Builders of labelling, filling and small handling machines need a compact AC synchronous servo motor for fast indexing axes. Several builders buy it together under a five-year framework, so every motor must fit the same machine faces, cables and cabinet drives. The axis must hold its position when power fails, and must know it again without a homing run. Machines are hosed near the motor, but the shaft side is sheltered. The users' own fitters must be able to change the position encoder without opening the winding or the brake, and without cutting a wire.

The maker is an electric motor firm with winding, balancing, machining and assembly. Its regular suppliers cover forgings, castings, sintered parts, pressings, profiles, plastics, rubber, springs, magnets, electronics, heat treatment and coatings.

| Need | Target or limit |
|---|---|
| Volume | 5,000 a year |
| Torque | 0.75 N m at stall, 3.0 N m peak |
| Power and speed | 509 W at 9,000 rpm; 12,000 rpm top |
| Drive | 230 V, 325 V link; 2.1 A at stall, 10.5 A peak |
| Holding, unpowered | 1.2 N m; release by 24 V, 10 W |
| Position | 1,024 sine-cosine periods a turn, absolute over 4,096 turns |
| Shaft load, 10 mm from the flange | 117 N lasting, 302 N short |
| Axial load | 299 N outward, short; 1,800 N inward, at rest, for fitting a pulley |
| Bearing life | 20,000 h at 117 N and 9,000 rpm |
| Machine face | 57.2 mm square, which the body may not overhang; 50 mm pilot, 1.6 mm high; four M5 screws on a 47.2 mm square |
| Shaft end | 9 j6, ending 20 mm ahead of the flange face, M3 centre thread |
| Cables | M23 x 1, 8 and 12 ways, on one side |
| Length behind the flange face | 225 mm at most |
| Connectors beyond the body | 40 mm at most |
| Mass | 2.5 kg at most |
| Protection | IP56 housing, IP41 shaft |
| Surroundings | 0 to 40 °C |

## Design

**What 57 mm has to carry**

The 57.2 mm square fixes the width, so torque has to come from length. At 9,000 rpm, 509 W is 509 / 942 = 0.54 N m. The drive's link gives 325 / 1.414 = 230 V between lines, and the winding has to suit that voltage and 2.1 A.

The shaft load sits ahead of the front bearing. With bearing centres 6.7 and 87.2 mm behind the flange face, 117 N puts 117 x 97.2 / 80.5 = 141 N on the front bearing. The short load of 302 N puts 365 N there.

**The stack is the frame**

A stator in an aluminium tube is easy to seal, but the tube takes iron. My slots reach 23.75 mm from the axis, which leaves 4.85 mm of yoke at the flats. A 3 mm tube would leave 1.85 mm. So the stack itself is the outside, painted, and four M2.5 tie screws clamp it between two shields.

The stack's corners are cut back to 19 mm from the axis for the M5 heads. The tie screws sit 13.4 degrees off the diagonals to stay clear of them.

A 2 mm toothless steel ring closes each end of the stack and takes a shield's spigot. Both rings are faced and bored on the finished stack, from a mandrel in the stator bore, so both bearings line up with it. That matters with a running gap of 0.45 mm. Two weld seams join every sheet to the rings and to earth.

**Winding and magnets**

Nine tooth coils face six poles. A distributed winding would cross its coils over one another at both ends, just where the bearing hubs need the room. Tooth coils stand only 6.1 mm out of the stack.

Each coil has 45 turns of 0.5 mm wire, three in series to a phase. I estimate 21.6 V per 1,000 rpm, which gives 1.732 x 21.6 x 2.1 / 104.7 = 0.75 N m at stall. The copper then loses 9 x 0.55 x 2.1² = 22 W cold. The link carries the voltage to 230 / 21.6 = 10,600 rpm without load; above about 10,000 rpm the drive has to weaken the field.

Cogging repeats every 360 / 18 = 20 degrees, so the magnets stand in three rows staggered by 6.7 degrees. Two pins through the rotor sheets set that stagger, and a glass band holds the magnets.

At 9,000 rpm the iron sees 450 Hz, so the sheets are M400-50A, 0.5 mm thick. I estimate 43 W in the iron and 65 W in all. Sheets of 0.35 mm would about halve the iron loss but take 159 pieces instead of 111, so I keep them in reserve.

**Bearings and shaft**

The front bearing is a 6000, fixed between a lip and a cover. With the wave spring's 65 N of preload it bears an equivalent 0.56 x 141 + 1.95 x 65 = 206 N. At a dynamic rating of 4.6 kN its fatigue life is (4,600 / 206)³ million turns, or about 20,600 h at 9,000 rpm. The rear bearing floats under a wave spring. It is a 6001, because a long tail behind it carries brake and encoder, and 12 mm is twice as stiff in bending as 10 mm.

The shaft is C45, turned and ground. The short load bends it most inside the front bearing: 302 N x 16.7 mm over 98 mm³ is 51 MPa. The 9.6 mm circlip groove ahead of it sees 43 MPa, before its notch effect.

**Brake and encoder on the tail**

A brake ahead of the stack would need its leads to pass a stack that has no room for them. Behind the rear bearing they run straight to the connectors. The encoder comes last, so that it comes out first.

The brake is a bought permanent-magnet unit. Its armature hangs on a flat spring and so has no backlash. The hub is pressed on with 0.008 to 0.032 mm of grip, which I estimate holds over 6 N m.

An encoder bolted rigidly to the housing would act as a third bearing. Mine rides on a 1:3 taper in the shaft, and a flat arm of 0.8 mm spring strip keeps its body from turning. I estimate its torsional mode at about 1,050 Hz, against 200 turns a second at top speed.

**Housings, seals and wires**

Brake and encoder housings are cut from one extruded 6063 profile. A die casting 61.5 mm long with 1 degree of draft would lose 1.07 mm from a 3.1 mm wall. Four M3 screws clamp housings and bearing plate to the rear shield.

The shields, covers, connector pad and encoder seat are A380 die castings. Their ribs, pockets and bosses would be slow to mill at 5,000 a year, and only fits, joint faces and screw or dowel holes are machined. Sheets, bearing plate and torque arm are stamped. End frames, ring cap and guard are moulded in glass-filled PBT; slot liners and wedges are PET.

Two NBR gaskets are squeezed from 2 to 1.5 mm; metal lands set that gap and take the screws' force. O-rings seal both receptacles, and sealant closes the bare metal joints. At the shaft there is only a 0.4 mm gap, which IP41 allows and which adds no drag at 12,000 rpm.

A ring-shaped board joins the coils. Three phase leads and the thermistor's pair pass a slit grommet, then run outside a guard that covers everything that turns as far as the encoder seat. The guard carries two keyed sockets, so the receptacles unplug. The earth lead ends on the rear shield's bare face.

**Building it on the shaft**

Pressing the brake hub takes up to an estimated 10.4 kN, far more than a 6000 can bear. So the motor is built on its rotor: front shield, stator, rear shield, tie screws, bearing plate, brake field. The shaft's output end then stands on an anvil and the hub is pressed on, with no bearing in the force's path. The depth of the brake's poles below the shaft's rear end is measured first, and so is the height of the armature with its hub. Their difference, less the 0.10 mm gap, sets the ram's stop. Guard, housings, receptacles, seat and encoder follow.

To change the encoder, the fitter removes the end cover, the plug, two arm screws and the central screw's grip. An M8 screw run in against the central screw then lifts the encoder off its taper.

**Check against the brief**

- Volume: met; the casting, extrusion, stamping and moulding tools suit 5,000 a year.
- Stall torque: 0.75 N m by calculation, to be tested. Warm magnets lose about 0.1% a degree, so the hot torque has to be worked out; a shortfall needs a longer stack. Peak: about 3.5 N m estimated against 3.0, to be tested.
- 509 W at 9,000 rpm: the voltage suffices; heating at 40 °C is to be tested, and too much of it calls for the 0.35 mm sheets.
- 12,000 rpm: to be tested, and for short moves only. I estimate 80 W of loss there.
- Drive: met on voltage; the currents are to be tested with the torques.
- Holding: met by the unit's rating, 1.2 N m at 24 V and 10 W. It is not for routine stops. Bearing play can open its gap by 0.12 mm; from 0.15 mm that would make 0.27 mm, close to the 0.3 mm over which it pulls in. So the hub is pressed on to a gap of 0.10 mm, which play opens to 0.22 mm at most. That leaves 0.08 mm for wear instead of 0.03 mm; wear could still use it up, and a hanging load would then fall. The brake's maker must give the wear per stop, which sets when the brake is replaced. Whether the released armature still runs free when hot has to be tested.
- Position: met by the bought encoder's 1,024 periods and 4,096 turns.
- Shaft load: met. Even with a notch factor of 5, the groove sees 83 MPa at 117 N and 215 MPa at 302 N; C45 endures about 250 and yields at about 410.
- Axial load: 299 N outward is met; with the spring's 65 N it puts 364 N on the bearing, against 490 N advised, and 121 N on each cover screw, against a proof load of about 1,000 N. The 1,800 N inward is missed: it puts about 290 MPa on the circlip groove, still to be tested, and more thrust on the bearing than its makers advise, which for so small a bearing is a quarter of the static rating, 490 N. Drawing the pulley on by the centre thread is better. Will the buyer accept that, with pressing limited to 490 N? If not, a larger front bearing has to be worked out, with a new shield and shaft.
- Bearing life: to be tested. The calculated 20,600 h leaves only 3% in hand, before the rotor's weight, magnetic pull and belt shocks; grease life is open too. Those loads have to be summed before release; if they use up the 3%, a softer wave spring or a larger front bearing is needed.
- Machine face, shaft end and cables: met, with a 57.2 mm square, a 49.98 x 1.6 mm pilot, holes on 47.2 mm, a 9 j6 shaft end with M3 that stops 20 mm ahead of the flange face, and M23 x 1 in 8 and 12 ways on one side. The rear shield's corners stand in line with the M5 screws, so these are turned with an angled key in a 72.9 mm gap.
- Length: met, 202.3 mm of 225. Connectors: met, 34.8 mm of 40.
- Mass: met; 2.0 kg nominal, about 2.2 kg by summing the pieces, of 2.5 allowed.
- IP56, IP41 and running from 0 to 40 °C: to be tested.
- Encoder change: met; the new encoder's offset to the rotor must then be set again.

Two points remain. At the tightest fit, pressing the hub loads the shaft's output end to 10,400 / 30.7 = 340 MPa, against a yield of about 410. The friction is a guess, so this needs a press trial; if the end is bruised, the hub must be warmed first. And guard and sockets are bonded, so they don't come apart for repair.

The model that follows still has the 6000 in front. I won't release it before the front bearing's loads are summed, the brake's 0.10 mm gap is tested, and the buyer has answered on the pulleys.

design.py (build123d, millimetres) builds the pieces and their assembly, and ends with product, the parts list, where each made piece names the folder of its shop programs. Its other words: bodies: what moves as one, the first standing still; joins: how the copies of a body hold; joints: a tree, each at 0 in the pose drawn; cables: drawn only; order: each copy with the way it comes from, and how far; show: about six seconds of the product at work; stands: false if it is held, hung or bolted down; mounted: what a wall, door or bench holds; in_place: wound, tied or threaded where it sits; yearly: how many are made in a year; spec: the ratings, loads, sizes and flows of such a product; drives: what moves each axis; tools: tool points with their payload; tolerances: datums, sizes and fits that matter, by piece. Part 1 of 3:

FILE: design.py
"""AC synchronous servo motor, 57 mm frame, six poles, with holding brake and multiturn encoder.

Pieces are built with Z along the shaft toward the rear, Y up and X toward the connectors.
A station is a distance behind the flange face.
"""

from math import asin, atan2, copysign, cos, degrees, hypot, radians, sin, sqrt, tan

from build123d import *


# Frame and mounting face
FRAME = 57.2
HALF = FRAME / 2
FLANGE_T, FLANGE_R, FLANGE_EDGE = 5.8, 5, 0.4
MOUNT_PITCH, MOUNT_D, MOUNT_MOUTH = 47.2, 5.2, 6.4  # four M5 bolts of the machine
PILOT_D, PILOT_H = 49.98, 1.6  # 50 0/-0.05
RELIEF_AT, RELIEF_R, RELIEF_EDGE_R = 19, 5, 3  # corner reliefs for ISO 4762 M5 heads
CORNER = 3
BEVEL_AT, BEVEL_ANGLE = 33.7, 48  # on the diagonal of the rear shield
GROOVE_W, GROOVE_DEPTH, GROOVE_AT = 2.8, 0.5, (14.7, 18.7, 22.7)
LEAD_IN, EDGE = 0.3, 0.2

# Lengths and stations
FRONT_SHIELD_L, REAR_SHIELD_L, PLATE_T = 19.2, 14.5, 3
BRAKE_HOUSING_L, ENCODER_HOUSING_L, END_COVER_T = 38, 61.5, 3.6
GASKET_T, GASKET_GAP = 2, 1.5  # NBR of 50 Shore A
STOP_R, STOP_D, STOP_ROOM_W = 31.2, 7.4, 8  # four lands keep each gasket's gap and take the screws' force
SHEET_T, LAMINATIONS = 0.5, 111  # electrical steel strip to EN 10106
END_LAMINATION_T = 2  # faced on the finished stack, which sets its length and makes its ends parallel
ACTIVE_L = LAMINATIONS * SHEET_T
ACTIVE_Z = FRONT_SHIELD_L + END_LAMINATION_T
ACTIVE_END = ACTIVE_Z + ACTIVE_L
REAR_SHIELD_Z = ACTIVE_END + END_LAMINATION_T
PLATE_Z = REAR_SHIELD_Z + REAR_SHIELD_L
BRAKE_Z = PLATE_Z + PLATE_T
ENCODER_HOUSING_Z = BRAKE_Z + BRAKE_HOUSING_L + GASKET_GAP
END_COVER_Z = ENCODER_HOUSING_Z + ENCODER_HOUSING_L + GASKET_GAP
POWER_Z, SIGNAL_Z = 150, 180

# Die castings
STOCK, DRAFT, CORE_DRAFT, CAST_R = 0.5, 1, 2, 0.5

# Screws and pins
PITCH = {2.5: 0.45, 3: 0.5, 8: 1.25}  # ISO metric coarse
CLEARANCE = {2.5: 2.9, 3: 3.4}
TIE_R, TIE_ANGLES = 29, (31.6, 121.6, 211.6, 301.6)
TIE_SINK_D, TIE_SINK_DEPTH, TIE_SINK_MOUTH = 5.5, 2.6, 6.2
TIE_THREAD, TIE_SCREW_L, HOUSING_SCREW_L, LONG_SCREW_THREAD = 5.5, 80, 78, 10  # class 8.8
PAN_D, PAN_H, PAN_R, CROSS_L, CROSS_W, CROSS_DEPTH = 5, 2.1, 1.1, 2.7, 0.7, 1.3  # ISO 7045 M2.5
CAP_D, CAP_H, CAP_KEY, CAP_DEPTH = 5.5, 3, 2.5, 1.65  # ISO 4762 M3
SINK_D, SINK_KEY, SINK_KEY_DEPTH = 5.6, 1.5, 1.1  # ISO 10642 M2.5
HOUSING_SCREW_R, DIAGONALS, HOUSING_THREAD = 29.5, (45, 135, 225, 315), 7
DOWEL_D, DOWEL_L, DOWEL_ANGLES = 2.5, 10, (58.4, 238.4)  # on the tie screws' circle
DOWEL_PRESS, DOWEL_SLIP, DOWEL_SUNK, DOWEL_HOLE = 2.48, 2.53, 4.5, 6
DOWEL_SLOT = 0.5  # the bearing plate's second dowel hole is so much longer, in line with the first

# Shields, bearings and bearing cover
SPIGOT_D, SPIGOT_L, SPIGOT_PLAY, CAVITY_D = 52, 1.8, 0.06, 50
FRONT_BEARING, REAR_BEARING = (10, 26, 8), (12, 28, 8)  # 6000 and 6001: bore, outside, width
BALL_SHARE, INNER_SHARE, OUTER_RIM, BALL_PLAY = 0.3, 0.32, 2, 0.02  # the shares are of the difference in diameters
SEAT_PLAY, JOURNAL_GRIP = 0.01, 0.01  # H7 and m5, for shielded bearings with C3 clearance
FRONT_BEARING_Z, LIP_D, LIP_T, FRONT_HUB_D = 2.7, 22, 1.8, 31
FRONT_FLOOR, SHELF_Z, SHELF_D, FRONT_RIB_Z = 3, 5.5, 41, 10.5
FRONT_LIP_Z = FRONT_BEARING_Z + FRONT_BEARING[2]
FRONT_HUB_END = FRONT_LIP_Z + LIP_T
RIB_AT, RIB_L, RIB_T, BOSS_D, FRONT_BLEND, REAR_BLEND = 20, 11, 2.5, 6.4, 0.6, 0.8
RECESS_D, COVER_D, COVER_T = 36.2, 35.7, 4
BEARING_PROUD = 0.2  # of the recess's floor, so that the cover clamps the outer ring
RECESS_Z = FRONT_BEARING_Z + BEARING_PROUD
COVER_SCREW_R, COVER_SCREW_ANGLES = 15, (30, 150, 270)
COVER_NOTCH_W, COVER_FLOOR, COVER_MOUTH_D, COVER_MOUTH_DEPTH = 5.8, 1.5, 12.5, 1.3
COVER_BORE, COVER_ROOM_D, COVER_ROOM_DEPTH, COVER_THREAD = 10.8, 21.5, 1.7, 5.5
REAR_HUB_D, REAR_HUB_Z, REAR_WALL, REAR_BOSS_Z = 33, 4.3, 2.5, 8.5
POCKET_FROM, POCKET_TO, POCKET_END, POCKET_DEPTH, POCKET_R = 23.4, 26.3, 17.6, 10.5, 1  # across the flats
SPRING_GAP, SPRING_H, SPRING_T, SPRING_OD, SPRING_ID = 2, 2.3, 0.3, 27.4, 22
REAR_BEARING_Z = PLATE_Z - SPRING_GAP - REAR_BEARING[2]
WINDOW_W, WINDOW_SPAN = 4, 80  # for the stator's leads
GROMMET_SEAT_W, GROMMET_W, GROMMET_SENSOR_HOLE, GROMMET_SLIT = 4.6, 5.1, 1.8, 0.6

# Stator: nine tooth coils, three in series to a phase, in star
TURNS, WIRE_D, COIL_OHMS = 45, 0.5, 0.55  # 21.6 V per 1000 rpm; 30% slot fill, 10.7 A/mm2 and 22 W at stall
SLOTS, BORE_D, TOOTH_W, SLOT_OPENING = 9, 29, 5, 2.2
SLOT_ANGLE = 360 / SLOTS
TIP_BACK, TOOTH_ROOT, SLOT_R = 15.5, 22.6, 0.5  # along a tooth, from the axis
SEAM_PITCH, SEAM_R = 24, 0.6  # two grooves in the underside take the weld seams that earth every sheet
LINER_T, LINER_FLAP, LINER_PROUD = 0.25, 1.9, 1.5  # it overlaps the end frames for creepage
LINER_L = ACTIVE_L + 2 * LINER_PROUD
WEDGE_T, WEDGE_LAP, WEDGE_WEB, WEDGE_REACH, WEDGE_L = 0.5, 1.35, 0.8, 19.8, 62
FRAME_OD, FRAME_ID, FRAME_H = 47.5, 45.5, 4.6
BAR_W, BAR_H, BAR_R, BAR_WALL, BAR_HOLLOW = 4.8, 2.3, 0.55, 1.1, (15.7, 20.9)
CHEEK_AT, CHEEK_T, CHEEK_W, CHEEK_H = 14.45, 1, 8.2, 5
PEG_R, PEG_D, PEG_TIP_D, PEG_L, PEG_NOTCH = 22.9, 1.5, 1.3, 2.5, 1.7  # every slot has the notch, so that the phases are alike
COIL_AT = TIP_BACK + LINER_T + WEDGE_T
COIL_END, COIL_BUILD = 20.7, (2.3, 3.8)  # thicker toward the yoke; a lane of 1.7 is left for the winding needle
TERMINAL_R, TERMINAL_ANGLE, TERMINAL_L, TERMINAL_SUNK = 22.3, 10, 6, 2.4
TERMINAL_W, TERMINAL_EDGE, TERMINAL_SEAT = 0.64, 0.06, 0.8  # a square pin in a round hole: its corners cut their own way
TERMINAL_POST_D, TERMINAL_POST, TERMINAL_HOLE, WRAP_H = 2.5, (1.8, 5), 1, 1.1  # the posts begin above the liners
POST_D, POST_H, POST_ANGLES = 2.6, 6.5, (80, 160, 200, 280)  # they carry the interconnect ring
BOARD_OD, BOARD_ID, BOARD_T, BOARD_NOTCH_W = 47, 36.2, 1.6, 2.4
BOARD_Z = ACTIVE_END + POST_H
RING_CAP_OD, RING_CAP_H, RING_CAP_WALL, RING_CAP_R, RING_CAP_HOLE = 49.5, 10, 0.9, 1.2, 1.9
RING_CAP_WELL_D, RING_CAP_WELL_Z = 33.8, 6.05  # round the rear shield's hub
GATE_NOTCH_W, GATE_NOTCH_H, GATE_NOTCH_R = 4.5, 1.6, 0.4  # in the ring cap's rim, over the rear end frame's gate
LEAD_R, LEAD_HOLE, PHASE_ANGLES = 22.3, 1.1, {"U": -40, "V": 0, "W": 40}
SENSOR_D, SENSOR_L, SENSOR_R, SENSOR_SUNK, SENSOR_ANGLE = 1.8, 8, 20.9, 2, 20  # in a slot, between the coils of two phases

# Rotor: three rows of six magnets on a laminated core
POLES, ROWS, STAGGER = 6, 3, 6.7
ROW_L, ROW_SHEETS = ACTIVE_L / ROWS, LAMINATIONS // ROWS
CORE_AF, CORE_D, CORE_BORE, CORE_GRIP = 22, 25.9, 14, 0.06  # across the magnets' seats and over the ribs; the shaft is knurled
CORE_PIN_R, CORE_PIN_D, CORE_PIN_L, CORE_PIN_HOLE, CORE_PIN_ANGLES = 9, 2, 55, 2.03, (90, 270)
ROW_TURNS = [(row - 1) * (360 / POLES + STAGGER) for row in range(ROWS)]
MAGNET_W, MAGNET_T, MAGNET_EDGE, MAGNET_GAP, MAGNET_PLAY, BAND_T = 11.4, 2.8, 0.9, 0.2, 0.08, 0.25
BALANCE_D, BALANCE_T, BALANCE_BORE = 27, 3, 14.1

# Shaft
SHAFT_D, SHAFT_L, SHAFT_CHAMFER = 9, 20, 0.4  # 9 j6
CENTRE_MOUTH, CENTRE_D, CENTRE_DEPTH, CENTRE_THREAD = 5.3, 3.2, 2.6, 9  # DIN 332 DS M3
SHOULDER_D, COLLAR_D, COLLAR_L, NECK_D, SHAFT_TAIL_D = 13, 17, 3, 11.5, 9.5
CLIP_T, CLIP_GROOVE_W, CLIP_GROOVE_D, CLIP_LAND = 1, 1.1, {10: 9.6, 12: 11.5}, 1.5  # DIN 471
CLIP_W, CLIP_OFFSET, CLIP_EYE_AT, CLIP_EYE_ANGLES, CLIP_HOLE, CLIP_GAP = 1.45, 0.35, 1.5, (70, 110), 1.4, 1.2
SHIM_D, SHIM_T = 16, 0.3  # DIN 988, picked so that the front circlip goes in without play
SHAFT_END, TAPER_D, TAPER_L, TAPER, TAPER_RELIEF, TAPER_THREAD = 168, 7, 7.2, 1 / 3, 0.5, 14.5  # encoder taper 1:3

# Brake, drawn released
BRAKE_D, FIELD_L, FIELD_BORE, BRAKE_PILOT_D, BRAKE_EAR_T, BRAKE_EAR_D = 38, 22, 17, 20, 3, 6.4
BRAKE_SCREW_R, BRAKE_SCREW_ANGLES, EARTH_ANGLE = 22, (60, 180, 300), 270
# the gap is set by the depth of pressing and checked with a feeler gauge; the front bearing's play adds 0.12 at most, and the magnet pulls in over 0.3
AIR_GAP, ARMATURE_D, ARMATURE_T, HUB_D, HUB_L = 0.1, 35, 3, 17, 12
HUB_BORE, HUB_GRIP, HUB_BAND, HUB_ROOM = 10, 0.028, (-0.005, 0.004), 1.5  # H7 on s6; the seat is longer than the hub at both ends
POLE_OD, POLE_ID, POTTING_DEPTH, BRAKE_PILOT_L, BRAKE_PILOT_PLAY = 30, 23, 1, 2, 0.1
HUB_FLANGE_D, RIVET_R, RIVET_D, RIVET_H, PULLER_D, PULLER_W = 30, 12, 4, 1, 15, 2
GUARD_Z = BRAKE_Z + FIELD_L
HUB_Z = GUARD_Z + AIR_GAP
GUARD_PLAY, GUARD_WALL, GUARD_LEDGE, GUARD_SEAT_L, GUARD_L = 0.2, 1.1, 0.5, 5, 9.5
GUARD_TUBE_D, GUARD_TUBE_END, GUARD_BLEND = (20.4, 11.8), 161.5, 0.5  # inside, at the hub and in the encoder seat
LOCK_WASHER = (3.2, 6, 0.4)  # DIN 6797 A 3.2: bore, outside, thickness
LUG_T, LUG_REACH, LUG_H, LUG_W, LUG_EYE_D, LUG_HOLE, LUG_BARREL_D = 0.8, 5.5, 8, 3, 5.6, 3.2, 2.8
LUG_WINDOW_W = 7  # in the bearing plate, so that the lug lies on the rear shield's bare face

# Inner connectors, in cradles on the guard
POWER_LINK, SENSOR_LINK = (10, 7, 8), (6, 4.5, 5)  # width, depth and the height of the plug's head
POWER_LINK_PITCH, SENSOR_LINK_PITCH, POWER_LINK_ANGLE, SENSOR_LINK_ANGLE = 3, 2, 270, 90
LINK_R, LINK_Z, LINK_L, LINK_WALL, LINK_NOSE, LINK_KEY, LINK_PLAY = 14.3, 138.5, 9, 0.8, 5, 1.2, 0.1
LATCH_W, LATCH_T, LATCH_BARB, LATCH_AT, LATCH_RAMP = 3, 0.7, 0.5, 4, 1.5
CRADLE_L, CRADLE_LEDGE = 7, 0.8

# Housing profile, encoder and end cover
HOUSING_BORE, SCREW_SLOT_W, CHANNEL_R = 51, 3.6, 1
CHANNEL_W, CHANNEL_AT = 10, 27.9  # milled from the rear, down to a solid shoulder under each housing screw
SEAT_Z, SEAT_T, SEAT_PLAY_CAST, SEAT_HOLE, SEAT_EAR_H, SEAT_EAR_FROM = 160, 2.5, 0.5, 14.6, 5, 21
SEAT_NOTCH_W, SEAT_FLAT = 4, 25  # the flat takes the gate
ARM_T, ARM_CORNER_R, ARM_ID, ARM_BLEND, ARM_TIP_R = 0.8, 5, 22, 1, 0.4
ARM_LINK_W, ARM_SLOT_W, ARM_SLOT_L, ARM_SCREW_R, ARM_BOSS_D = 1.2, 1.2, 23, 20.5, 5.6
ARM_ENCODER_ANGLES, ARM_SEAT_ANGLES, ARM_THREAD = (30, 210), (120, 300), 6
ARM_Z = 170.2  # its underside
ENCODER_D, ENCODER_L, ENCODER_BOSS_H, ENCODER_FLAT, ENCODER_SHAFT_D = 50, 25.5, 1.4, 21, 12
ENCODER_Z = ARM_Z + ARM_T + ENCODER_BOSS_H
ENCODER_EDGE, ENCODER_PLAY, ENCODER_NECK_L, ENCODER_SHAFT_SUNK, TAPER_SEATED = 1.5, 0.1, 1.5, 1, 6.2
ENCODER_SHAFT_L = ENCODER_Z + ENCODER_L - ENCODER_SHAFT_SUNK - SHAFT_END
ENCODER_SCREW_Z, ENCODER_BORE, ENCODER_SINK_D, ENCODER_FLUTE_W = 185.5, 3.2, 6.5, 7
FORCING_D, FORCING_L = 8, 6  # an M8 screw, run in against the slackened central screw, lifts the encoder off its taper
PLUG_W, PLUG_H, PLUG_L, PLUG_AT, PLUG_PITCH, PLUG_KEY, PLUG_GRIP = 10, 5, 7, 13.5, 2, 2, 0.04
PLUG_Z = ENCODER_Z + ENCODER_L - PLUG_L
LEAD_SLOT_W, LEAD_SLOT_DEPTH, LEAD_DROP = 8.4, 16.5, 3
END_COVER_WALL, END_COVER_FLOOR_D, END_THREAD = 2.4, 48, 6
END_SCREW_R, END_SCREW_ANGLES = 28.7, (29, 119, 209, 299)
END_LUG_R, END_LUG_D, END_LUG_H = 30.2, 5, 3.2

# M23 receptacles and the pad
COUPLING_D, COUPLING_PITCH, RUN_OUT, SHELL_EDGE = 23, 1, 0.7, 0.5  # M23 x 1
THREAD_DEPTH = 0.5
POWER_FLANGE, POWER_PITCH, POWER_H = 26, 21, 34.8
SIGNAL_FLANGE, SIGNAL_PITCH, SIGNAL_H = 25, 19.8, 31
SOCKET_FLANGE_T, SOCKET_FLANGE_R = 3, 2.5
FLUTED_D, FLUTED_H, FLUTES, FLUTE_R, FLUTE_DEPTH = 25.3, 18.8, 24, 2.4, 0.5
POWER_NOSE_D, POWER_THREAD = 22, (21.8, 29.8)
NUT_AF, NUT_FROM, NUT_T, NUT_ANGLE = 23, 2.2, 2.4, 20
SIGNAL_BARREL_D, SIGNAL_THREAD_L, SIGNAL_GROOVES, SIGNAL_GROOVE_W = 22, 8.6, (5.2, 6.4, 9), 0.6
PAD_W, PAD_H, PAD_R = 27, 7.5, 1
SIGNAL_BASE = PAD_H + SOCKET_FLANGE_T
PORT_D, INSERT_D, INSERT_L, INSERT_LEDGE, MOUTH_D = 17, 17, 11, 0.6, 19.2
INSERT_PROUD, INSERT_KEY, PIN_L = 2, 2, 5
POWER_CONTACT, SMALL_CONTACT = (2, 3), (1, 1.8)  # pin and crimp barrel
BARREL_THREAD_D, BARREL_PITCH, BARREL_THREAD_L = 18, 0.75, 2.5
NECK_CORD, NECK_GROOVE_W, NECK_GROOVE_DEPTH = 1, 1.3, 0.8  # the O-ring under the signal shell
ORING_ID, ORING_CORD, ORING_GROOVE_W, ORING_GROOVE_DEPTH = 20, 1.5, 2, 1.15
POWER_INSERT_AT, SIGNAL_INSERT_AT, CRIMP_L = 14, 13, 3  # above the housing
POWER_PINS = {"U": (-5.2, 0.8), "earth": (-2.2, 4.8), "W": (5.2, 0.8), "V": (2.2, 4.8)}  # 1, 2, 3, 4
BRAKE_PINS = {"A": (-4.6, -3.6), "B": (-1.6, -5.4), "C": (1.6, -5.4), "D": (4.6, -3.6)}
SIGNAL_RINGS, SIGNAL_CODING = ((5.8, 9), (2.3, 3)), 20  # radius and count of each ring of pins, and its turn

# Leads
PHASE_WIRE, BRAKE_WIRE, SIGNAL_WIRE = 1.5, 1.1, 0.8  # 0.5, 0.25 and 0.14 mm2 in ETFE
PHASE_BEND, SIGNAL_BEND = 5, 3
OUTER_LEAD_R, SLANT_Z, SLANT_STEP, ROW_STEP = 24.1, 103, 2, 1  # beside the brake, the other leads lie outside the phases
SENSOR_LEAD_X, SENSOR_LEAD_Y, SENSOR_LEAD_PITCH = 23, 6.4, 0.9  # through the seat and past the encoder's flat

UP = (Align.CENTER, Align.CENTER, Align.MIN)
DOWN = (Align.CENTER, Align.CENTER, Align.MAX)


def polar(radius, angle):
    return radius * cos(radians(angle)), radius * sin(radians(angle))


def ring(radius, angles):
    return [polar(radius, angle) for angle in angles]


def square(pitch):
    return [(x * pitch / 2, y * pitch / 2) for x, y in ((1, 1), (-1, 1), (-1, -1), (1, -1))]


def slope(length, angle):
    return length * tan(radians(angle))


def drilled_depth(size, thread):
    """A blind tapped hole is drilled three pitches deeper than its thread."""
    return thread + 3 * PITCH[size]


def turned(points):
    """The half section of a round feature, from (radius, z) points."""
    with BuildSketch(Plane.XZ) as section:
        Polygon(*points, align=None)
    return section.sketch


def hole_tool(diameter, depth, mouth=None, core=None):
    """A blind hole from z = 0 downward, with its drill point, a 90 degree mouth, and the (diameter, depth) of a core below."""
    r, lead = diameter / 2, ((mouth or diameter) - diameter) / 2
    points = [(0, 0), (r + lead, 0), *([(r, -lead)] if lead else []), (r, -depth)]
    if core:
        r, points, depth = core[0] / 2, [*points, (core[0] / 2, -depth)], core[1]
        points.append((r, -depth))
    with BuildPart() as tool:
        revolve(turned([*points, (0, -depth - slope(r, 20))]), Axis.Z)
    return tool.part


def tapped_tool(size, thread):
    return hole_tool(size, thread, size + 2 * EDGE, (size - PITCH[size], drilled_depth(size, thread)))


def front_face(z):
    """The plane of a face that looks toward the shaft end; its Y runs down."""
    return Plane(origin=(0, 0, z), x_dir=(1, 0, 0), z_dir=(0, 0, -1))


def seen_from_front(points):
    return [(x, -y) for x, y in points]


SIGNAL_PINS = [polar(radius, 360 * k / count - SIGNAL_CODING) for radius, count in SIGNAL_RINGS for k in range(count)]


# Outlines that several pieces share


def stack_outline():
    with BuildSketch() as outline:
        Rectangle(FRAME, FRAME)
        with GridLocations(FRAME, FRAME, 2, 2):
            RectangleRounded(2 * (HALF - RELIEF_AT), 2 * (HALF - RELIEF_AT), RELIEF_R, mode=Mode.SUBTRACT)
        fillet([v for v in outline.vertices() if max(abs(v.X), abs(v.Y)) > HALF - EDGE], RELIEF_EDGE_R)
    return outline.sketch


def lamination_outline():
    with BuildSketch() as outline:
        add(stack_outline())
        with Locations((0, -HALF)), GridLocations(SEAM_PITCH, 0, 2, 1):
            Circle(SEAM_R, mode=Mode.SUBTRACT)
    return outline.sketch


def housing_outline(width=FRAME, corner=CORNER):
    with BuildSketch() as outline:
        Rectangle(width, width)
        chamfer(outline.vertices(), corner)
    return outline.sketch


def housing_room(reach=HOUSING_SCREW_R, width=SCREW_SLOT_W):
    """The bore with a slot in each corner."""
    with BuildSketch() as room:
        Circle(HOUSING_BORE / 2)
        for angle in DIAGONALS[:2]:
            SlotCenterToCenter(2 * reach, width, rotation=angle)
        fillet([v for v in room.vertices() if abs(hypot(v.X, v.Y) - HOUSING_BORE / 2) < 0.01], CHANNEL_R)
    return room.sketch


def housing_profile():
    """The extrusion that both housings are cut from."""
    with BuildSketch() as profile:
        add(housing_outline())
        with PolarLocations(HALF, 4), Locations([(0, side * at) for at in GROOVE_AT for side in (1, -1)]):
            Rectangle(2 * GROOVE_DEPTH, GROOVE_W, mode=Mode.SUBTRACT)
        add(housing_room(), mode=Mode.SUBTRACT)
    return profile.sketch


def lead_window(width):
    with BuildSketch() as window:
        with BuildLine(mode=Mode.PRIVATE) as path:
            CenterArc((0, 0), LEAD_R, -WINDOW_SPAN / 2, WINDOW_SPAN)
        SlotArc(path.edge(), width)
    return window.sketch


def on_tooth(along, across):
    """A point beside a tooth, in the axes of the slot that lies about X."""
    return Vector(along, -across).rotate(Axis.Z, SLOT_ANGLE / 2)


def slot_corners(inset=0.0):
    """Half a slot that lies about X, from under the tooth tip to the slot's bottom; inset gives the liner's inner face."""
    flank = TOOTH_W / 2 + inset
    return [
        on_tooth(TIP_BACK + inset, TOOTH_W / 2 + LINER_FLAP),
        on_tooth(TIP_BACK + inset, flank),
        on_tooth(TOOTH_ROOT - inset / tan(radians(45 - SLOT_ANGLE / 4)), flank),
    ]


def slot_outline():
    tip, knee, root = slot_corners()
    lip = knee + (tip - knee) * ((knee.Y - SLOT_OPENING / 2) / (knee.Y - tip.Y))
    half = [(BORE_D / 2 - 1, SLOT_OPENING / 2), *((p.X, p.Y) for p in (lip, knee, root))]
    with BuildSketch() as slot:
        Polygon(*seen_from_front(half), *half[::-1], align=None)
        fillet([v for v in slot.vertices() if abs(v.Y) > SLOT_OPENING / 2 + 0.01], SLOT_R)
        with Locations((PEG_R - PEG_NOTCH / 2, 0)):
            SlotCenterToCenter(PEG_NOTCH, PEG_NOTCH)
    return slot.sketch


# Shields and covers


def front_shield_core():
    """The room for the end windings: round the bearing's hub, between six ribs and the bosses for the cover screws."""
    rim = FRONT_SHIELD_L + SPIGOT_L
    with BuildPart() as core:
        revolve(turned([
            (0, rim), (0, FRONT_HUB_END), (FRONT_HUB_D / 2, FRONT_HUB_END),
            (FRONT_HUB_D / 2 + slope(FRONT_HUB_END - SHELF_Z, CORE_DRAFT), SHELF_Z), (SHELF_D / 2 - 1, SHELF_Z), (SHELF_D / 2, FRONT_FLOOR),
            (CAVITY_D / 2 - slope(rim - FRONT_FLOOR, CORE_DRAFT), FRONT_FLOOR), (CAVITY_D / 2, rim),
        ]), Axis.Z)
        with BuildSketch(Plane.XY.offset(FRONT_FLOOR - 1)), PolarLocations(RIB_AT, 6, COVER_SCREW_ANGLES[0]):
            Rectangle(RIB_L, RIB_T)
        extrude(amount=FRONT_RIB_Z - FRONT_FLOOR + 1, taper=CORE_DRAFT, mode=Mode.SUBTRACT)
        height = FRONT_HUB_END - FRONT_FLOOR
        with Locations((0, 0, FRONT_FLOOR)), Locations(ring(COVER_SCREW_R, COVER_SCREW_ANGLES)):
            Cone(BOSS_D / 2, BOSS_D / 2 - slope(height, CORE_DRAFT), height, align=UP, mode=Mode.SUBTRACT)
        fillet([edge for edge in core.edges() if edge.center().Z < FRONT_HUB_END - STOCK], FRONT_BLEND)
    return core.part


def front_shield_casting():
    """As it leaves the die, with stock on the flange, pilot, spigot and bores."""
    recess_r, seat_r = RECESS_D / 2 - STOCK, FRONT_BEARING[1] / 2 - STOCK
    floor_z, lip_z = RECESS_Z - STOCK, FRONT_LIP_Z - STOCK
    with BuildPart() as casting:
        with BuildSketch(Plane.XY.offset(FLANGE_T)):
            RectangleRounded(FRAME, FRAME, FLANGE_R)
        extrude(amount=-FLANGE_T - STOCK, taper=DRAFT)
        chamfer(casting.faces().sort_by(Axis.Z)[0].edges(), FLANGE_EDGE + STOCK)
        with Locations((0, 0, -PILOT_H)):
            Cone(PILOT_D / 2 + STOCK, PILOT_D / 2 + STOCK + slope(PILOT_H, CORE_DRAFT), PILOT_H, align=UP)
        with BuildSketch(Plane.XY.offset(FLANGE_T)):
            add(stack_outline())
        extrude(amount=FRONT_SHIELD_L + STOCK - FLANGE_T, taper=DRAFT)
        with Locations((0, 0, FRONT_SHIELD_L)):
            Cone(SPIGOT_D / 2 + STOCK + slope(SPIGOT_L, CORE_DRAFT), SPIGOT_D / 2 + STOCK, SPIGOT_L, align=UP)
        with BuildSketch(Plane.XZ) as bores:
            Polygon(
                (0, -PILOT_H), (recess_r, -PILOT_H), (recess_r - slope(COVER_T, CORE_DRAFT), floor_z),
                (seat_r, floor_z), (seat_r - slope(FRONT_BEARING[2], CORE_DRAFT), lip_z),
                (LIP_D / 2, lip_z), (LIP_D / 2 - slope(LIP_T + STOCK, CORE_DRAFT), FRONT_HUB_END), (0, FRONT_HUB_END), align=None,
            )
            fillet([level.sort_by(Axis.X)[-1] for level in bores.vertices().group_by(Axis.Y)[1:3]], CAST_R)
        revolve(axis=Axis.Z, mode=Mode.SUBTRACT)
        add(front_shield_core(), mode=Mode.SUBTRACT)
    return casting.part


def spigot_cut(face, way):
    """What the lathe takes off round a spigot that stands on a face; way is +1 toward the rear."""
    r, tip = (SPIGOT_D - SPIGOT_PLAY) / 2, face + way * SPIGOT_L
    return turned([(FRAME, face), (r, face), (r, tip - way * LEAD_IN), (r - LEAD_IN, tip), (FRAME, tip)])


def make_front_shield():
    seat_r = (FRONT_BEARING[1] + SEAT_PLAY) / 2
    with BuildPart() as shield:
        add(front_shield_casting())
        revolve(spigot_cut(FRONT_SHIELD_L, 1), Axis.Z, mode=Mode.SUBTRACT)
        # flange face and pilot
        revolve(turned([
            (FRAME, 0), (PILOT_D / 2, 0), (PILOT_D / 2, EDGE - PILOT_H), (PILOT_D / 2 - EDGE, -PILOT_H), (FRAME, -PILOT_H),
        ]), Axis.Z, mode=Mode.SUBTRACT)
        # recess for the cover, and the bearing seat
        revolve(turned([
            (0, -PILOT_H), (RECESS_D / 2 + EDGE, -PILOT_H), (RECESS_D / 2, EDGE - PILOT_H), (RECESS_D / 2, RECESS_Z),
            (seat_r + LEAD_IN, RECESS_Z), (seat_r, RECESS_Z + LEAD_IN), (seat_r, FRONT_LIP_Z), (0, FRONT_LIP_Z),
        ]), Axis.Z, mode=Mode.SUBTRACT)
        with Locations(front_face(0)):
            with Locations(square(MOUNT_PITCH)):
                CounterSinkHole(MOUNT_D / 2, MOUNT_MOUTH / 2, FLANGE_T, 90)
            with Locations(seen_from_front(ring(TIE_R, TIE_ANGLES))):
                CounterSinkHole(TIE_SINK_D / 2, TIE_SINK_MOUTH / 2, TIE_SINK_DEPTH, 90)
                Hole(CLEARANCE[2.5] / 2)
        with Locations(front_face(RECESS_Z)), Locations(seen_from_front(ring(COVER_SCREW_R, COVER_SCREW_ANGLES))):
            add(tapped_tool(2.5, COVER_THREAD), mode=Mode.SUBTRACT)
    return shield.part


def make_bearing_cover():
    """Its rear face, z = 0, clamps the front bearing's outer ring."""
    mouth_z = COVER_MOUTH_DEPTH - COVER_T
    with BuildPart() as cover:
        revolve(turned([
            (COVER_D / 2, 0), (COVER_ROOM_D / 2, 0), (COVER_ROOM_D / 2 - slope(COVER_ROOM_DEPTH, 10), -COVER_ROOM_DEPTH),
            (COVER_BORE / 2, -COVER_ROOM_DEPTH), (COVER_BORE / 2 + 0.1, mouth_z), (COVER_MOUTH_D / 2 - 0.2, mouth_z), (COVER_MOUTH_D / 2, -COVER_T),
            (COVER_D / 2 - slope(COVER_T, CORE_DRAFT) - LEAD_IN, -COVER_T), (COVER_D / 2 - slope(COVER_T, CORE_DRAFT), LEAD_IN - COVER_T),
        ]), Axis.Z)
        with BuildSketch(Plane.XY.offset(-COVER_T)):
            with PolarLocations(COVER_SCREW_R + COVER_NOTCH_W / 2, 3, COVER_SCREW_ANGLES[0]):
                SlotCenterToCenter(COVER_NOTCH_W, COVER_NOTCH_W)
        extrude(amount=COVER_T - COVER_FLOOR, taper=2 * CORE_DRAFT, mode=Mode.SUBTRACT)
        with Locations(ring(COVER_SCREW_R, COVER_SCREW_ANGLES)):
            Cone(CLEARANCE[2.5] / 2 + 0.1, CLEARANCE[2.5] / 2, COVER_FLOOR, align=DOWN, mode=Mode.SUBTRACT)
    return cover.part


def window_core():
    """Forms the window for the stator's leads in the rear shield's back wall."""
    with BuildPart() as core:
        with BuildSketch(Plane.XY.offset(REAR_SHIELD_L + STOCK)):
            add(lead_window(WINDOW_W))
        extrude(amount=-STOCK - REAR_WALL - REAR_BLEND, taper=2 * CORE_DRAFT)
    return core.part


def rear_shield_core():
    """The room for the interconnect ring, between ribs that take the brake screws and the earth screw."""
    floor = REAR_SHIELD_L - REAR_WALL
    with BuildPart() as core:
        revolve(turned([
            (0, -SPIGOT_L), (CAVITY_D / 2, -SPIGOT_L), (CAVITY_D / 2 - slope(floor + SPIGOT_L, CORE_DRAFT), floor),
            (REAR_HUB_D / 2 + slope(floor - REAR_HUB_Z, CORE_DRAFT), floor), (REAR_HUB_D / 2, REAR_HUB_Z), (0, REAR_HUB_Z),
        ]), Axis.Z)
        with BuildSketch(Plane.XY.offset(floor + 1)):
            with Locations([Rot(0, 0, angle) * Pos(RIB_AT + STOCK, 0) for angle in (*BRAKE_SCREW_ANGLES, EARTH_ANGLE)]):
                Rectangle(RIB_L, BOSS_D)
        extrude(amount=REAR_BOSS_Z - floor - 1, taper=CORE_DRAFT, mode=Mode.SUBTRACT)
        fillet([edge for edge in core.edges() if edge.center().Z > REAR_BOSS_Z - STOCK], REAR_BLEND)
    return core.part


def corner_pocket():
    """Cores out a corner of the rear shield round the housing screw's boss."""
    near, far, end, cut = POCKET_FROM, POCKET_TO, POCKET_END, CORNER - 1
    with BuildPart() as pocket:
        with BuildSketch(Plane.XY.offset(REAR_SHIELD_L + STOCK)) as outline:
            Polygon((near, near), (near, end), (far, end), (far, far - cut), (far - cut, far), (end, far), (end, near), align=None)
            fillet(outline.vertices(), POCKET_R)
        extrude(amount=-POCKET_DEPTH, taper=CORE_DRAFT)
        fillet(pocket.faces().sort_by(Axis.Z)[0].edges(), CAST_R)
    return pocket.part


def rear_shield_casting():
    """As it leaves the die, with stock on both faces, the spigot and the bore; z = 0 meets the stack."""
    back, seat_r = REAR_SHIELD_L + STOCK, REAR_BEARING[1] / 2 - STOCK
    with BuildPart() as casting:
        with BuildSketch(Plane.XY.offset(back)):
            add(housing_outline())
        extrude(amount=-back - STOCK, taper=DRAFT)
        for angle in DIAGONALS:
            normal = Vector(*polar(sin(radians(BEVEL_ANGLE)), angle), -cos(radians(BEVEL_ANGLE)))
            split(bisect_by=Plane(origin=(*polar(BEVEL_AT, angle), 0), z_dir=normal), keep=Keep.BOTTOM)
        Cone(SPIGOT_D / 2 + STOCK, SPIGOT_D / 2 + STOCK + slope(SPIGOT_L, CORE_DRAFT), SPIGOT_L, align=DOWN)
        with Locations((0, 0, REAR_HUB_Z)):
            Cone(seat_r - slope(back - REAR_HUB_Z, CORE_DRAFT), seat_r, back - REAR_HUB_Z, align=UP, mode=Mode.SUBTRACT)
        with PolarLocations(0, 4):
            add(corner_pocket(), mode=Mode.SUBTRACT)
        add([rear_shield_core(), window_core()], mode=Mode.SUBTRACT)
    return casting.part


def make_rear_shield():
    seat_r, back = (REAR_BEARING[1] + SEAT_PLAY) / 2, REAR_SHIELD_L
    with BuildPart() as shield:
        add(rear_shield_casting())
        revolve(spigot_cut(0, -1), Axis.Z, mode=Mode.SUBTRACT)
        split(bisect_by=Plane.XY.offset(back), keep=Keep.BOTTOM)
        revolve(turned([
            (0, REAR_HUB_Z), (seat_r + LEAD_IN, REAR_HUB_Z), (seat_r, REAR_HUB_Z + LEAD_IN), (seat_r, back), (0, back),
        ]), Axis.Z, mode=Mode.SUBTRACT)
        with Locations(front_face(0)), Locations(seen_from_front(ring(TIE_R, TIE_ANGLES))):
            add(tapped_tool(2.5, TIE_THREAD), mode=Mode.SUBTRACT)
        with Locations((0, 0, back)):
            with Locations(ring(HOUSING_SCREW_R, DIAGONALS)):
                add(tapped_tool(3, HOUSING_THREAD), mode=Mode.SUBTRACT)
            with Locations(ring(BRAKE_SCREW_R, (*BRAKE_SCREW_ANGLES, EARTH_ANGLE))):
                CounterSinkHole(3 / 2, 3 / 2 + EDGE, back - REAR_BOSS_Z, 90)
            with Locations(ring(TIE_R, DOWEL_ANGLES)):
                add(hole_tool(DOWEL_PRESS, DOWEL_HOLE, DOWEL_D + 2 * LEAD_IN), mode=Mode.SUBTRACT)
    return shield.part


def bearing_plate_blank():
    """As it leaves the die, without the seats for the dowels."""
    with BuildPart() as blank:
        with BuildSketch():
            add(housing_outline())
            Circle(BRAKE_PILOT_D / 2, mode=Mode.SUBTRACT)
            add(lead_window(GROMMET_SEAT_W), mode=Mode.SUBTRACT)
            with PolarLocations(BRAKE_SCREW_R, 1, EARTH_ANGLE), Locations((0, -LUG_REACH / 2)):
                SlotCenterToCenter(LUG_REACH, LUG_WINDOW_W, rotation=90, mode=Mode.SUBTRACT)
        extrude(amount=PLATE_T)
        with Locations(ring(HOUSING_SCREW_R, DIAGONALS) + ring(BRAKE_SCREW_R, BRAKE_SCREW_ANGLES)):
            Hole(CLEARANCE[3] / 2)
    return blank.part


def make_bearing_plate():
    """Backs the wave spring and centres the brake; one dowel locates it in a hole, the other clocks it in a slot."""
    with BuildPart() as plate:
        add(bearing_plate_blank())
        with BuildSketch():
            with PolarLocations(TIE_R, 1, DOWEL_ANGLES[0]):
                Circle(DOWEL_SLIP / 2)
            with PolarLocations(TIE_R, 1, DOWEL_ANGLES[1]):
                SlotCenterToCenter(DOWEL_SLOT, DOWEL_SLIP)
        extrude(amount=PLATE_T, mode=Mode.SUBTRACT)
        chamfer(plate.edges(Select.LAST).group_by(Axis.Z)[0], LEAD_IN)
    return plate.part


def make_lead_grommet():
    """Holds the stator's leads off the bearing plate's edges, and takes their pull; they are laid in through its slits."""
    with BuildPart() as grommet:
        with BuildSketch():
            add(lead_window(GROMMET_W))
            for angle, hole in (*((a, PHASE_WIRE) for a in PHASE_ANGLES.values()), (SENSOR_ANGLE, GROMMET_SENSOR_HOLE)):
                with PolarLocations(LEAD_R, 1, angle):
                    Circle(hole / 2, mode=Mode.SUBTRACT)
                    Rectangle(GROMMET_W, GROMMET_SLIT, align=(Align.MAX, Align.CENTER), mode=Mode.SUBTRACT)
        extrude(amount=PLATE_T)
    return grommet.part


def guard_room():
    """What the guard covers: the end of the field body, the armature with its hub, and the shaft."""
    seat_r, roof = (BRAKE_D + GUARD_PLAY) / 2, GUARD_L - GUARD_WALL
    mouth_r, room_r, top = seat_r + slope(GUARD_SEAT_L, DRAFT), seat_r - GUARD_LEDGE, GUARD_TUBE_END - GUARD_Z
    with BuildPart() as room:
        with BuildSketch(Plane.XZ) as section:
            Polygon(
                (0, -GUARD_SEAT_L), (mouth_r + LEAD_IN, -GUARD_SEAT_L), (mouth_r, LEAD_IN - GUARD_SEAT_L), (seat_r, 0), (room_r, 0),
                (room_r - slope(roof, DRAFT), roof), (GUARD_TUBE_D[0] / 2, roof), (GUARD_TUBE_D[1] / 2, top), (0, top), align=None,
            )
            fillet(section.vertices().group_by(Axis.Y)[-2], GUARD_BLEND)
        revolve(axis=Axis.Z)
    return room.part

def cradle(width, depth):
    """Two grooved fins on X; a socket slides down between them to a ledge, and its leads come in from outside."""
    ledge, reach = LINK_Z - GUARD_Z, LINK_R + depth / 2 + GUARD_WALL
    thickness = CRADLE_LEDGE + GUARD_WALL + slope(ledge + CRADLE_L - GUARD_L, DRAFT)
    with BuildPart() as fins:
        with BuildSketch(Plane.XY.offset(GUARD_L)), GridLocations(0, width - 2 * CRADLE_LEDGE + thickness, 1, 2):
            Rectangle(reach, thickness, align=(Align.MIN, Align.CENTER))
        extrude(amount=ledge + CRADLE_L - GUARD_L, taper=DRAFT / 2)
        with BuildSketch(Plane.XY.offset(ledge)), Locations((LINK_R, 0)):
            Rectangle(depth + LINK_PLAY / 2, width + LINK_PLAY / 2)
        extrude(amount=CRADLE_L, taper=-DRAFT / 2, mode=Mode.SUBTRACT)
    return fins.part


def make_armature_guard():
    """Keeps the leads off all that turns between brake and encoder seat, and carries both sockets; its ledge, z = 0, lies on the field body."""
    rim_r, top = (BRAKE_D + GUARD_PLAY) / 2 + slope(GUARD_SEAT_L, DRAFT) + GUARD_WALL, GUARD_TUBE_END - GUARD_Z
    with BuildPart() as guard:
        with BuildSketch(Plane.XZ) as section:
            Polygon(
                (0, -GUARD_SEAT_L), (rim_r, -GUARD_SEAT_L), (rim_r - slope(GUARD_SEAT_L + GUARD_L, CORE_DRAFT), GUARD_L),
                (GUARD_TUBE_D[0] / 2 + GUARD_WALL, GUARD_L), (GUARD_TUBE_D[1] / 2 + GUARD_WALL, top), (0, top), align=None,
            )
            fillet(section.vertices().group_by(Axis.Y)[1].sort_by(Axis.X)[0], GUARD_BLEND)
        revolve(axis=Axis.Z)
        for (width, depth, _), angle in ((POWER_LINK, POWER_LINK_ANGLE), (SENSOR_LINK, SENSOR_LINK_ANGLE)):
            add(cradle(width, depth), rotation=(0, 0, angle))
        add(guard_room(), mode=Mode.SUBTRACT)
    return guard.part


def make_brake_housing():
    with BuildPart() as housing:
        extrude(housing_profile(), BRAKE_HOUSING_L)
        with BuildSketch(Plane.XY.offset(BRAKE_HOUSING_L)):
            with Locations(ring(STOP_R, DIAGONALS)):
                Circle(STOP_D / 2)
            add(housing_room(), mode=Mode.SUBTRACT)
        extrude(amount=GASKET_GAP)
        with Locations(front_face(0)), Locations(seen_from_front(ring(TIE_R, DOWEL_ANGLES))):
            add(hole_tool(DOWEL_SLIP, DOWEL_HOLE, DOWEL_D + 2 * LEAD_IN), mode=Mode.SUBTRACT)
        with Locations((0, 0, BRAKE_HOUSING_L)), Locations(ring(TIE_R, DOWEL_ANGLES)):
            add(hole_tool(DOWEL_PRESS, DOWEL_HOLE, DOWEL_D + 2 * LEAD_IN), mode=Mode.SUBTRACT)
    return housing.part


def make_encoder_housing():
    length, shoulder = ENCODER_HOUSING_L, SEAT_Z - ENCODER_HOUSING_Z
    with BuildPart() as housing:
        extrude(housing_profile(), length)
        with BuildSketch(Plane.XY.offset(shoulder)):
            for angle in DIAGONALS[:2]:
                SlotCenterToCenter(2 * CHANNEL_AT, CHANNEL_W, rotation=angle)
        extrude(amount=length - shoulder, mode=Mode.SUBTRACT)
        with Locations((0, 0, length)):
            CounterSinkHole(HOUSING_BORE / 2, HOUSING_BORE / 2 + LEAD_IN, 2 * LEAD_IN, 90)
            with Locations(ring(END_SCREW_R, END_SCREW_ANGLES)):
                add(tapped_tool(2.5, END_THREAD), mode=Mode.SUBTRACT)
        with Locations(front_face(0)), Locations(seen_from_front(ring(TIE_R, DOWEL_ANGLES))):
            add(hole_tool(DOWEL_SLIP, DOWEL_HOLE, DOWEL_D + 2 * LEAD_IN), mode=Mode.SUBTRACT)
        for station, pitch in ((POWER_Z, POWER_PITCH), (SIGNAL_Z, SIGNAL_PITCH)):
            with Locations(Plane.YZ.offset(HALF)), Locations((0, station - ENCODER_HOUSING_Z)):
                CounterSinkHole(PORT_D / 2, PORT_D / 2 + LEAD_IN, HALF / 2, 90)
                with Locations(square(pitch)):
                    CounterSinkHole(2.5 / 2, 2.5 / 2 + EDGE, HALF / 2, 90)
    return housing.part


def make_gasket():
    with BuildPart() as gasket:
        with BuildSketch():
            add(housing_outline(FRAME - 2 * GROOVE_DEPTH, CORNER - GROOVE_DEPTH))
            add(housing_room(STOP_R, STOP_ROOM_W), mode=Mode.SUBTRACT)
        extrude(amount=GASKET_T)
        with Locations(ring(END_SCREW_R, END_SCREW_ANGLES) + ring(TIE_R, DOWEL_ANGLES)):
            Hole(CLEARANCE[2.5] / 2)
    return gasket.part


def make_end_cover():
    """z = 0 lies on the gasket; four lands stop on the housing, and their lugs enter its channels."""
    with BuildPart() as cover:
        extrude(housing_outline(), END_COVER_T, taper=CORE_DRAFT)
        chamfer(cover.faces().sort_by(Axis.Z)[-1].edges(), LEAD_IN)
        Cone(ENCODER_D / 2, END_COVER_FLOOR_D / 2, END_COVER_T - END_COVER_WALL, align=UP, mode=Mode.SUBTRACT)
        with Locations(ring(STOP_R, DIAGONALS)):
            Cone(STOP_D / 2 - slope(GASKET_GAP, 2 * CORE_DRAFT), STOP_D / 2, GASKET_GAP, align=DOWN)
        with Locations(ring(END_LUG_R, DIAGONALS)):
            Cone(END_LUG_D / 2 - LEAD_IN, END_LUG_D / 2, END_LUG_H, align=DOWN)
        with Locations((0, 0, END_COVER_T)), Locations(ring(END_SCREW_R, END_SCREW_ANGLES)):
            CounterSinkHole(CLEARANCE[2.5] / 2, SINK_D / 2, END_COVER_T, 90)
    return cover.part


def encoder_seat_casting():
    """A disc with four ears, which lie on the housing's shoulders under the housing screws, and two posts for the torque arm."""
    post_h, ear_end = ARM_Z - SEAT_Z, CHANNEL_AT + (CHANNEL_W - SEAT_PLAY_CAST) / 2
    with BuildPart() as seat:
        with BuildSketch():
            Circle((HOUSING_BORE - SEAT_PLAY_CAST) / 2)
            split(bisect_by=Plane.YZ.offset(SEAT_FLAT), keep=Keep.BOTTOM)
            with Locations((SENSOR_LEAD_X + SEAT_NOTCH_W / 2, SENSOR_LEAD_Y)):
                SlotCenterToCenter(SEAT_NOTCH_W, SEAT_NOTCH_W, mode=Mode.SUBTRACT)
        extrude(amount=SEAT_T, taper=CORE_DRAFT)
        with BuildSketch(), PolarLocations((SEAT_EAR_FROM + ear_end) / 2, 4, DIAGONALS[0]):
            SlotOverall(ear_end - SEAT_EAR_FROM, CHANNEL_W - SEAT_PLAY_CAST)
        extrude(amount=SEAT_EAR_H, taper=CORE_DRAFT)
        with Locations(ring(ARM_SCREW_R, ARM_SEAT_ANGLES)):
            Cone(ARM_BOSS_D / 2 + slope(post_h, CORE_DRAFT), ARM_BOSS_D / 2, post_h, align=UP)
        for diameter, places in ((SEAT_HOLE, [(0, 0)]), (CLEARANCE[3], ring(HOUSING_SCREW_R, DIAGONALS))):
            with Locations(places):
                Cone(diameter / 2, diameter / 2 + slope(SEAT_EAR_H, CORE_DRAFT), SEAT_EAR_H, align=UP, mode=Mode.SUBTRACT)
    return seat.part


def make_encoder_seat():
    with BuildPart() as seat:
        add(encoder_seat_casting())
        with Locations((0, 0, ARM_Z - SEAT_Z)), Locations(ring(ARM_SCREW_R, ARM_SEAT_ANGLES)):
            add(tapped_tool(2.5, ARM_THREAD), mode=Mode.SUBTRACT)
    return seat.part


def make_torque_arm():
    """A flat spring plate with two crossed pairs of links, whose feet lie on the seat and under the encoder; z = 0 is its underside.

    Turning loads the links along their length; each pair gives across the shaft in its own direction, and all give along it.
    """
    x, y = polar(ARM_SCREW_R, ARM_ENCODER_ANGLES[0])
    feet, foot_r = ring(ARM_SCREW_R, ARM_ENCODER_ANGLES + ARM_SEAT_ANGLES), ARM_BOSS_D / 2

    def corners_round_feet(sketch, radius):
        return [v for v in sketch.vertices() if any(abs(hypot(v.X - fx, v.Y - fy) - radius) < 0.01 for fx, fy in feet)]

    with BuildPart() as arm:
        with BuildSketch() as outline:
            RectangleRounded(2 * x + ARM_LINK_W, 2 * x + ARM_LINK_W, ARM_CORNER_R)
            with PolarLocations(0, 4), Locations((x, y)):
                Circle(foot_r + ARM_SLOT_W, mode=Mode.SUBTRACT)
                with Locations((-(ARM_LINK_W + ARM_SLOT_W) / 2, -ARM_SLOT_L / 2)):
                    SlotOverall(ARM_SLOT_L, ARM_SLOT_W, rotation=90, mode=Mode.SUBTRACT)
                Circle(foot_r)
                Rectangle(ARM_LINK_W, ARM_BOSS_D, align=(Align.CENTER, Align.MAX))
            fillet(corners_round_feet(outline, foot_r), ARM_BLEND)
            fillet(corners_round_feet(outline, foot_r + ARM_SLOT_W), ARM_TIP_R)
        extrude(amount=ARM_T)
        Hole(ARM_ID / 2)
        with Locations(feet):
            Hole(CLEARANCE[2.5] / 2)
    return arm.part


def oring_groove():
    """In a flange's underside, z = 0."""
    middle, half = (ORING_ID + ORING_CORD) / 2, ORING_GROOVE_W / 2
    lean = slope(ORING_GROOVE_DEPTH, 5)
    return turned([(middle - half - lean, 0), (middle + half + lean, 0), (middle + half, ORING_GROOVE_DEPTH), (middle - half, ORING_GROOVE_DEPTH)])


def make_connector_pad():
    """Lifts the signal receptacle's contacts clear of the encoder."""
    with BuildPart() as pad:
        with BuildSketch():
            RectangleRounded(PAD_W, PAD_W, PAD_R)
        extrude(amount=PAD_H, taper=DRAFT)
        for diameter, places in ((PORT_D, [(0, 0)]), (CLEARANCE[2.5], square(SIGNAL_PITCH))):
            with Locations(places):
                Cone(diameter / 2, diameter / 2 + slope(PAD_H, CORE_DRAFT), PAD_H, align=UP, mode=Mode.SUBTRACT)
        revolve(oring_groove(), Axis.Z, mode=Mode.SUBTRACT)
    return pad.part


# Stator


def make_stator_lamination():
    with BuildPart() as lamination:
        with BuildSketch():
            add(lamination_outline())
            Circle(BORE_D / 2, mode=Mode.SUBTRACT)
            with PolarLocations(0, SLOTS, SLOT_ANGLE / 2):
                add(slot_outline(), mode=Mode.SUBTRACT)
        extrude(amount=SHEET_T)
        with Locations(ring(TIE_R, TIE_ANGLES)):
            Hole(CLEARANCE[2.5] / 2)
    return lamination.part


def make_end_lamination():
    """A thick ring without teeth: the seat for a shield's spigot, faced and bored true to the stator's bore."""
    with BuildPart() as lamination:
        extrude(lamination_outline(), END_LAMINATION_T)
        with Locations((0, 0, END_LAMINATION_T)):
            Hole(SPIGOT_D / 2)
            with Locations(ring(TIE_R, TIE_ANGLES)):
                Hole(CLEARANCE[2.5] / 2)
    return lamination.part


def make_slot_liner():
    outer, inner = ([(p.X, p.Y) for p in slot_corners(inset)] for inset in (0, LINER_T))
    with BuildPart() as liner:
        with BuildSketch():
            with BuildLine():
                for half, radius in ((outer, SLOT_R), (inner, SLOT_R - LINER_T)):
                    FilletPolyline(*half, *seen_from_front(half)[::-1], radius=radius)
                Line(outer[0], inner[0])
                Line(*seen_from_front([outer[0], inner[0]]))
            make_face()
        extrude(amount=LINER_L, dir=(0, 0, 1))
    return liner.part


def wedge_section():
    """Its wings lie over both flaps of the liner and shut the slot; its web parts the two coils."""
    edge, half = TOOTH_W / 2 + LINER_FLAP - WEDGE_LAP, radians(SLOT_ANGLE / 2)
    under, over = on_tooth(COIL_AT - WEDGE_T, edge), on_tooth(COIL_AT, edge)
    side = [(under.X, under.Y), (over.X, over.Y), (over.X + (over.Y - WEDGE_WEB / 2) * tan(half), WEDGE_WEB / 2), (WEDGE_REACH, WEDGE_WEB / 2)]
    with BuildSketch() as section:
        Polygon((under.X + under.Y * tan(half), 0), *seen_from_front(side), *side[::-1], align=None)
    return section.sketch


def make_slot_wedge():
    with BuildPart() as wedge:
        extrude(wedge_section(), WEDGE_L, dir=(0, 0, 1))
    return wedge.part


def make_front_end_frame():
    """Insulates the ends of the teeth, and keeps the coils off the wedges' way; z = 0 lies on the stack."""
    lean, start = slope(FRAME_H, DRAFT), CHEEK_AT + CHEEK_T / 2
    with BuildPart(mode=Mode.PRIVATE) as tooth:
        with BuildSketch(Plane.YZ.offset(start)) as bar:
            Trapezoid(BAR_W, BAR_H, 90 - DRAFT, align=(Align.CENTER, Align.MIN))
            fillet(bar.vertices().group_by(Axis.Y)[-1], BAR_R)
        extrude(amount=(FRAME_OD + FRAME_ID) / 4 - start)
        with BuildSketch(), Locations((start, 0)):
            Rectangle(CHEEK_T, CHEEK_W)
            Rectangle(COIL_AT - start, BAR_W - 2 * BAR_R, align=(Align.MIN, Align.CENTER))
        extrude(amount=CHEEK_H, taper=DRAFT)
        with BuildSketch(), Locations((sum(BAR_HOLLOW) / 2, 0)):
            SlotOverall(BAR_HOLLOW[1] - BAR_HOLLOW[0], BAR_W - 2 * BAR_WALL)
        extrude(amount=BAR_H - BAR_WALL, taper=CORE_DRAFT, mode=Mode.SUBTRACT)
    with BuildPart() as frame:
        revolve(turned([(FRAME_ID / 2, 0), (FRAME_OD / 2, 0), (FRAME_OD / 2 - lean, FRAME_H), (FRAME_ID / 2 + lean, FRAME_H)]), Axis.Z)
        with PolarLocations(0, SLOTS):
            add(tooth.part)
        with PolarLocations(PEG_R, 3, 180):
            Cone(PEG_TIP_D / 2, PEG_D / 2, PEG_L, align=DOWN)
    return frame.part


def make_rear_end_frame():
    """The same frame with a post for each terminal pin, and four that carry the interconnect ring."""
    low, high = TERMINAL_POST
    with BuildPart() as frame:
        add(make_front_end_frame())
        with Locations(ring(TERMINAL_R, POST_ANGLES)):
            Cone(POST_D / 2, POST_D / 2 - slope(POST_H, DRAFT), POST_H, align=UP)
        with PolarLocations(TERMINAL_R, 2 * SLOTS, TERMINAL_ANGLE):
            with Locations((0, 0, low)):
                Cone(TERMINAL_POST_D / 2, TERMINAL_POST_D / 2 - slope(high - low, DRAFT), high - low, align=UP)
            with Locations((0, 0, high)):
                Hole(TERMINAL_SEAT / 2, TERMINAL_SUNK)
    return frame.part


def make_terminal_pin():
    with BuildPart() as pin:
        Box(TERMINAL_W, TERMINAL_W, TERMINAL_L, align=UP)
        chamfer(pin.edges().filter_by(Axis.Z, reverse=True), EDGE)
        Cylinder(TERMINAL_W / sqrt(2) - TERMINAL_EDGE / 2, TERMINAL_L, align=UP, mode=Mode.INTERSECT)
    return pin.part


def make_coil():
    """Round the tooth on X, with its start and finish wrapped on two terminal pins; z = 0 is the middle of the stack."""
    width, length, corner = TOOTH_W + 2 * LINER_T, ACTIVE_L + 2 * BAR_H, BAR_R + LINER_T
    with BuildPart() as coil:
        for place, build in zip((COIL_AT, COIL_END), COIL_BUILD):
            with BuildSketch(Plane.YZ.offset(place)):
                RectangleRounded(width + 2 * build, length + 2 * build, corner + build)
        loft(ruled=True)
        with BuildSketch(Plane.YZ):
            RectangleRounded(width, length, corner)
        extrude(amount=COIL_END + 1, mode=Mode.SUBTRACT)
        with Locations((0, 0, ACTIVE_L / 2 + TERMINAL_POST[1])), PolarLocations(TERMINAL_R, 2, -TERMINAL_ANGLE, 2 * TERMINAL_ANGLE, endpoint=True):
            Cylinder(TERMINAL_SEAT / 2 + WIRE_D, WRAP_H, align=UP)
            Box(TERMINAL_R - COIL_END, WIRE_D, WIRE_D, align=(Align.MAX, Align.CENTER, Align.MIN))
            Box(TERMINAL_W, TERMINAL_W, WRAP_H, align=UP, mode=Mode.SUBTRACT)
    return coil.part


def make_interconnect_ring():
    with BuildPart() as board:
        with BuildSketch():
            Circle(BOARD_OD / 2)
            Circle(BOARD_ID / 2, mode=Mode.SUBTRACT)
            with PolarLocations(LEAD_R + BOARD_NOTCH_W / 2, 1, SENSOR_ANGLE):
                SlotCenterToCenter(BOARD_NOTCH_W, BOARD_NOTCH_W, mode=Mode.SUBTRACT)
        extrude(amount=BOARD_T)
        with PolarLocations(TERMINAL_R, 2 * SLOTS, TERMINAL_ANGLE):
            Hole(TERMINAL_HOLE / 2)
        with Locations(ring(LEAD_R, PHASE_ANGLES.values())):
            Hole(LEAD_HOLE / 2)
    return board.part


def ring_cap_room():
    """What the cap covers: the end frame, the coils' heads and the interconnect ring."""
    rim, well = RING_CAP_OD / 2 - RING_CAP_WALL, RING_CAP_WELL_D / 2 + RING_CAP_WALL
    floor, roof = RING_CAP_WELL_Z - RING_CAP_WALL, RING_CAP_H - RING_CAP_WALL
    with BuildPart() as room:
        with BuildSketch(Plane.XZ) as section:
            Polygon((0, 0), (rim, 0), (rim - slope(roof, DRAFT), roof), (well + slope(roof - floor, DRAFT), roof), (well, floor), (0, floor), align=None)
            fillet(section.vertices().group_by(Axis.Y)[-1], RING_CAP_R - RING_CAP_WALL)
        revolve(axis=Axis.Z)
    return room.part


def gate_notch():
    """Room for the vestige of the rear end frame's gate; the frame's rim shuts it from inside."""
    with BuildPart() as notch:
        with BuildSketch(), Locations((RING_CAP_OD / 2, 0)):
            Rectangle(GATE_NOTCH_W, GATE_NOTCH_W)
        extrude(amount=GATE_NOTCH_H, taper=2 * CORE_DRAFT)
        fillet(notch.edges().group_by(Axis.Z)[-1].filter_by(Axis.X), GATE_NOTCH_R)
    return notch.part
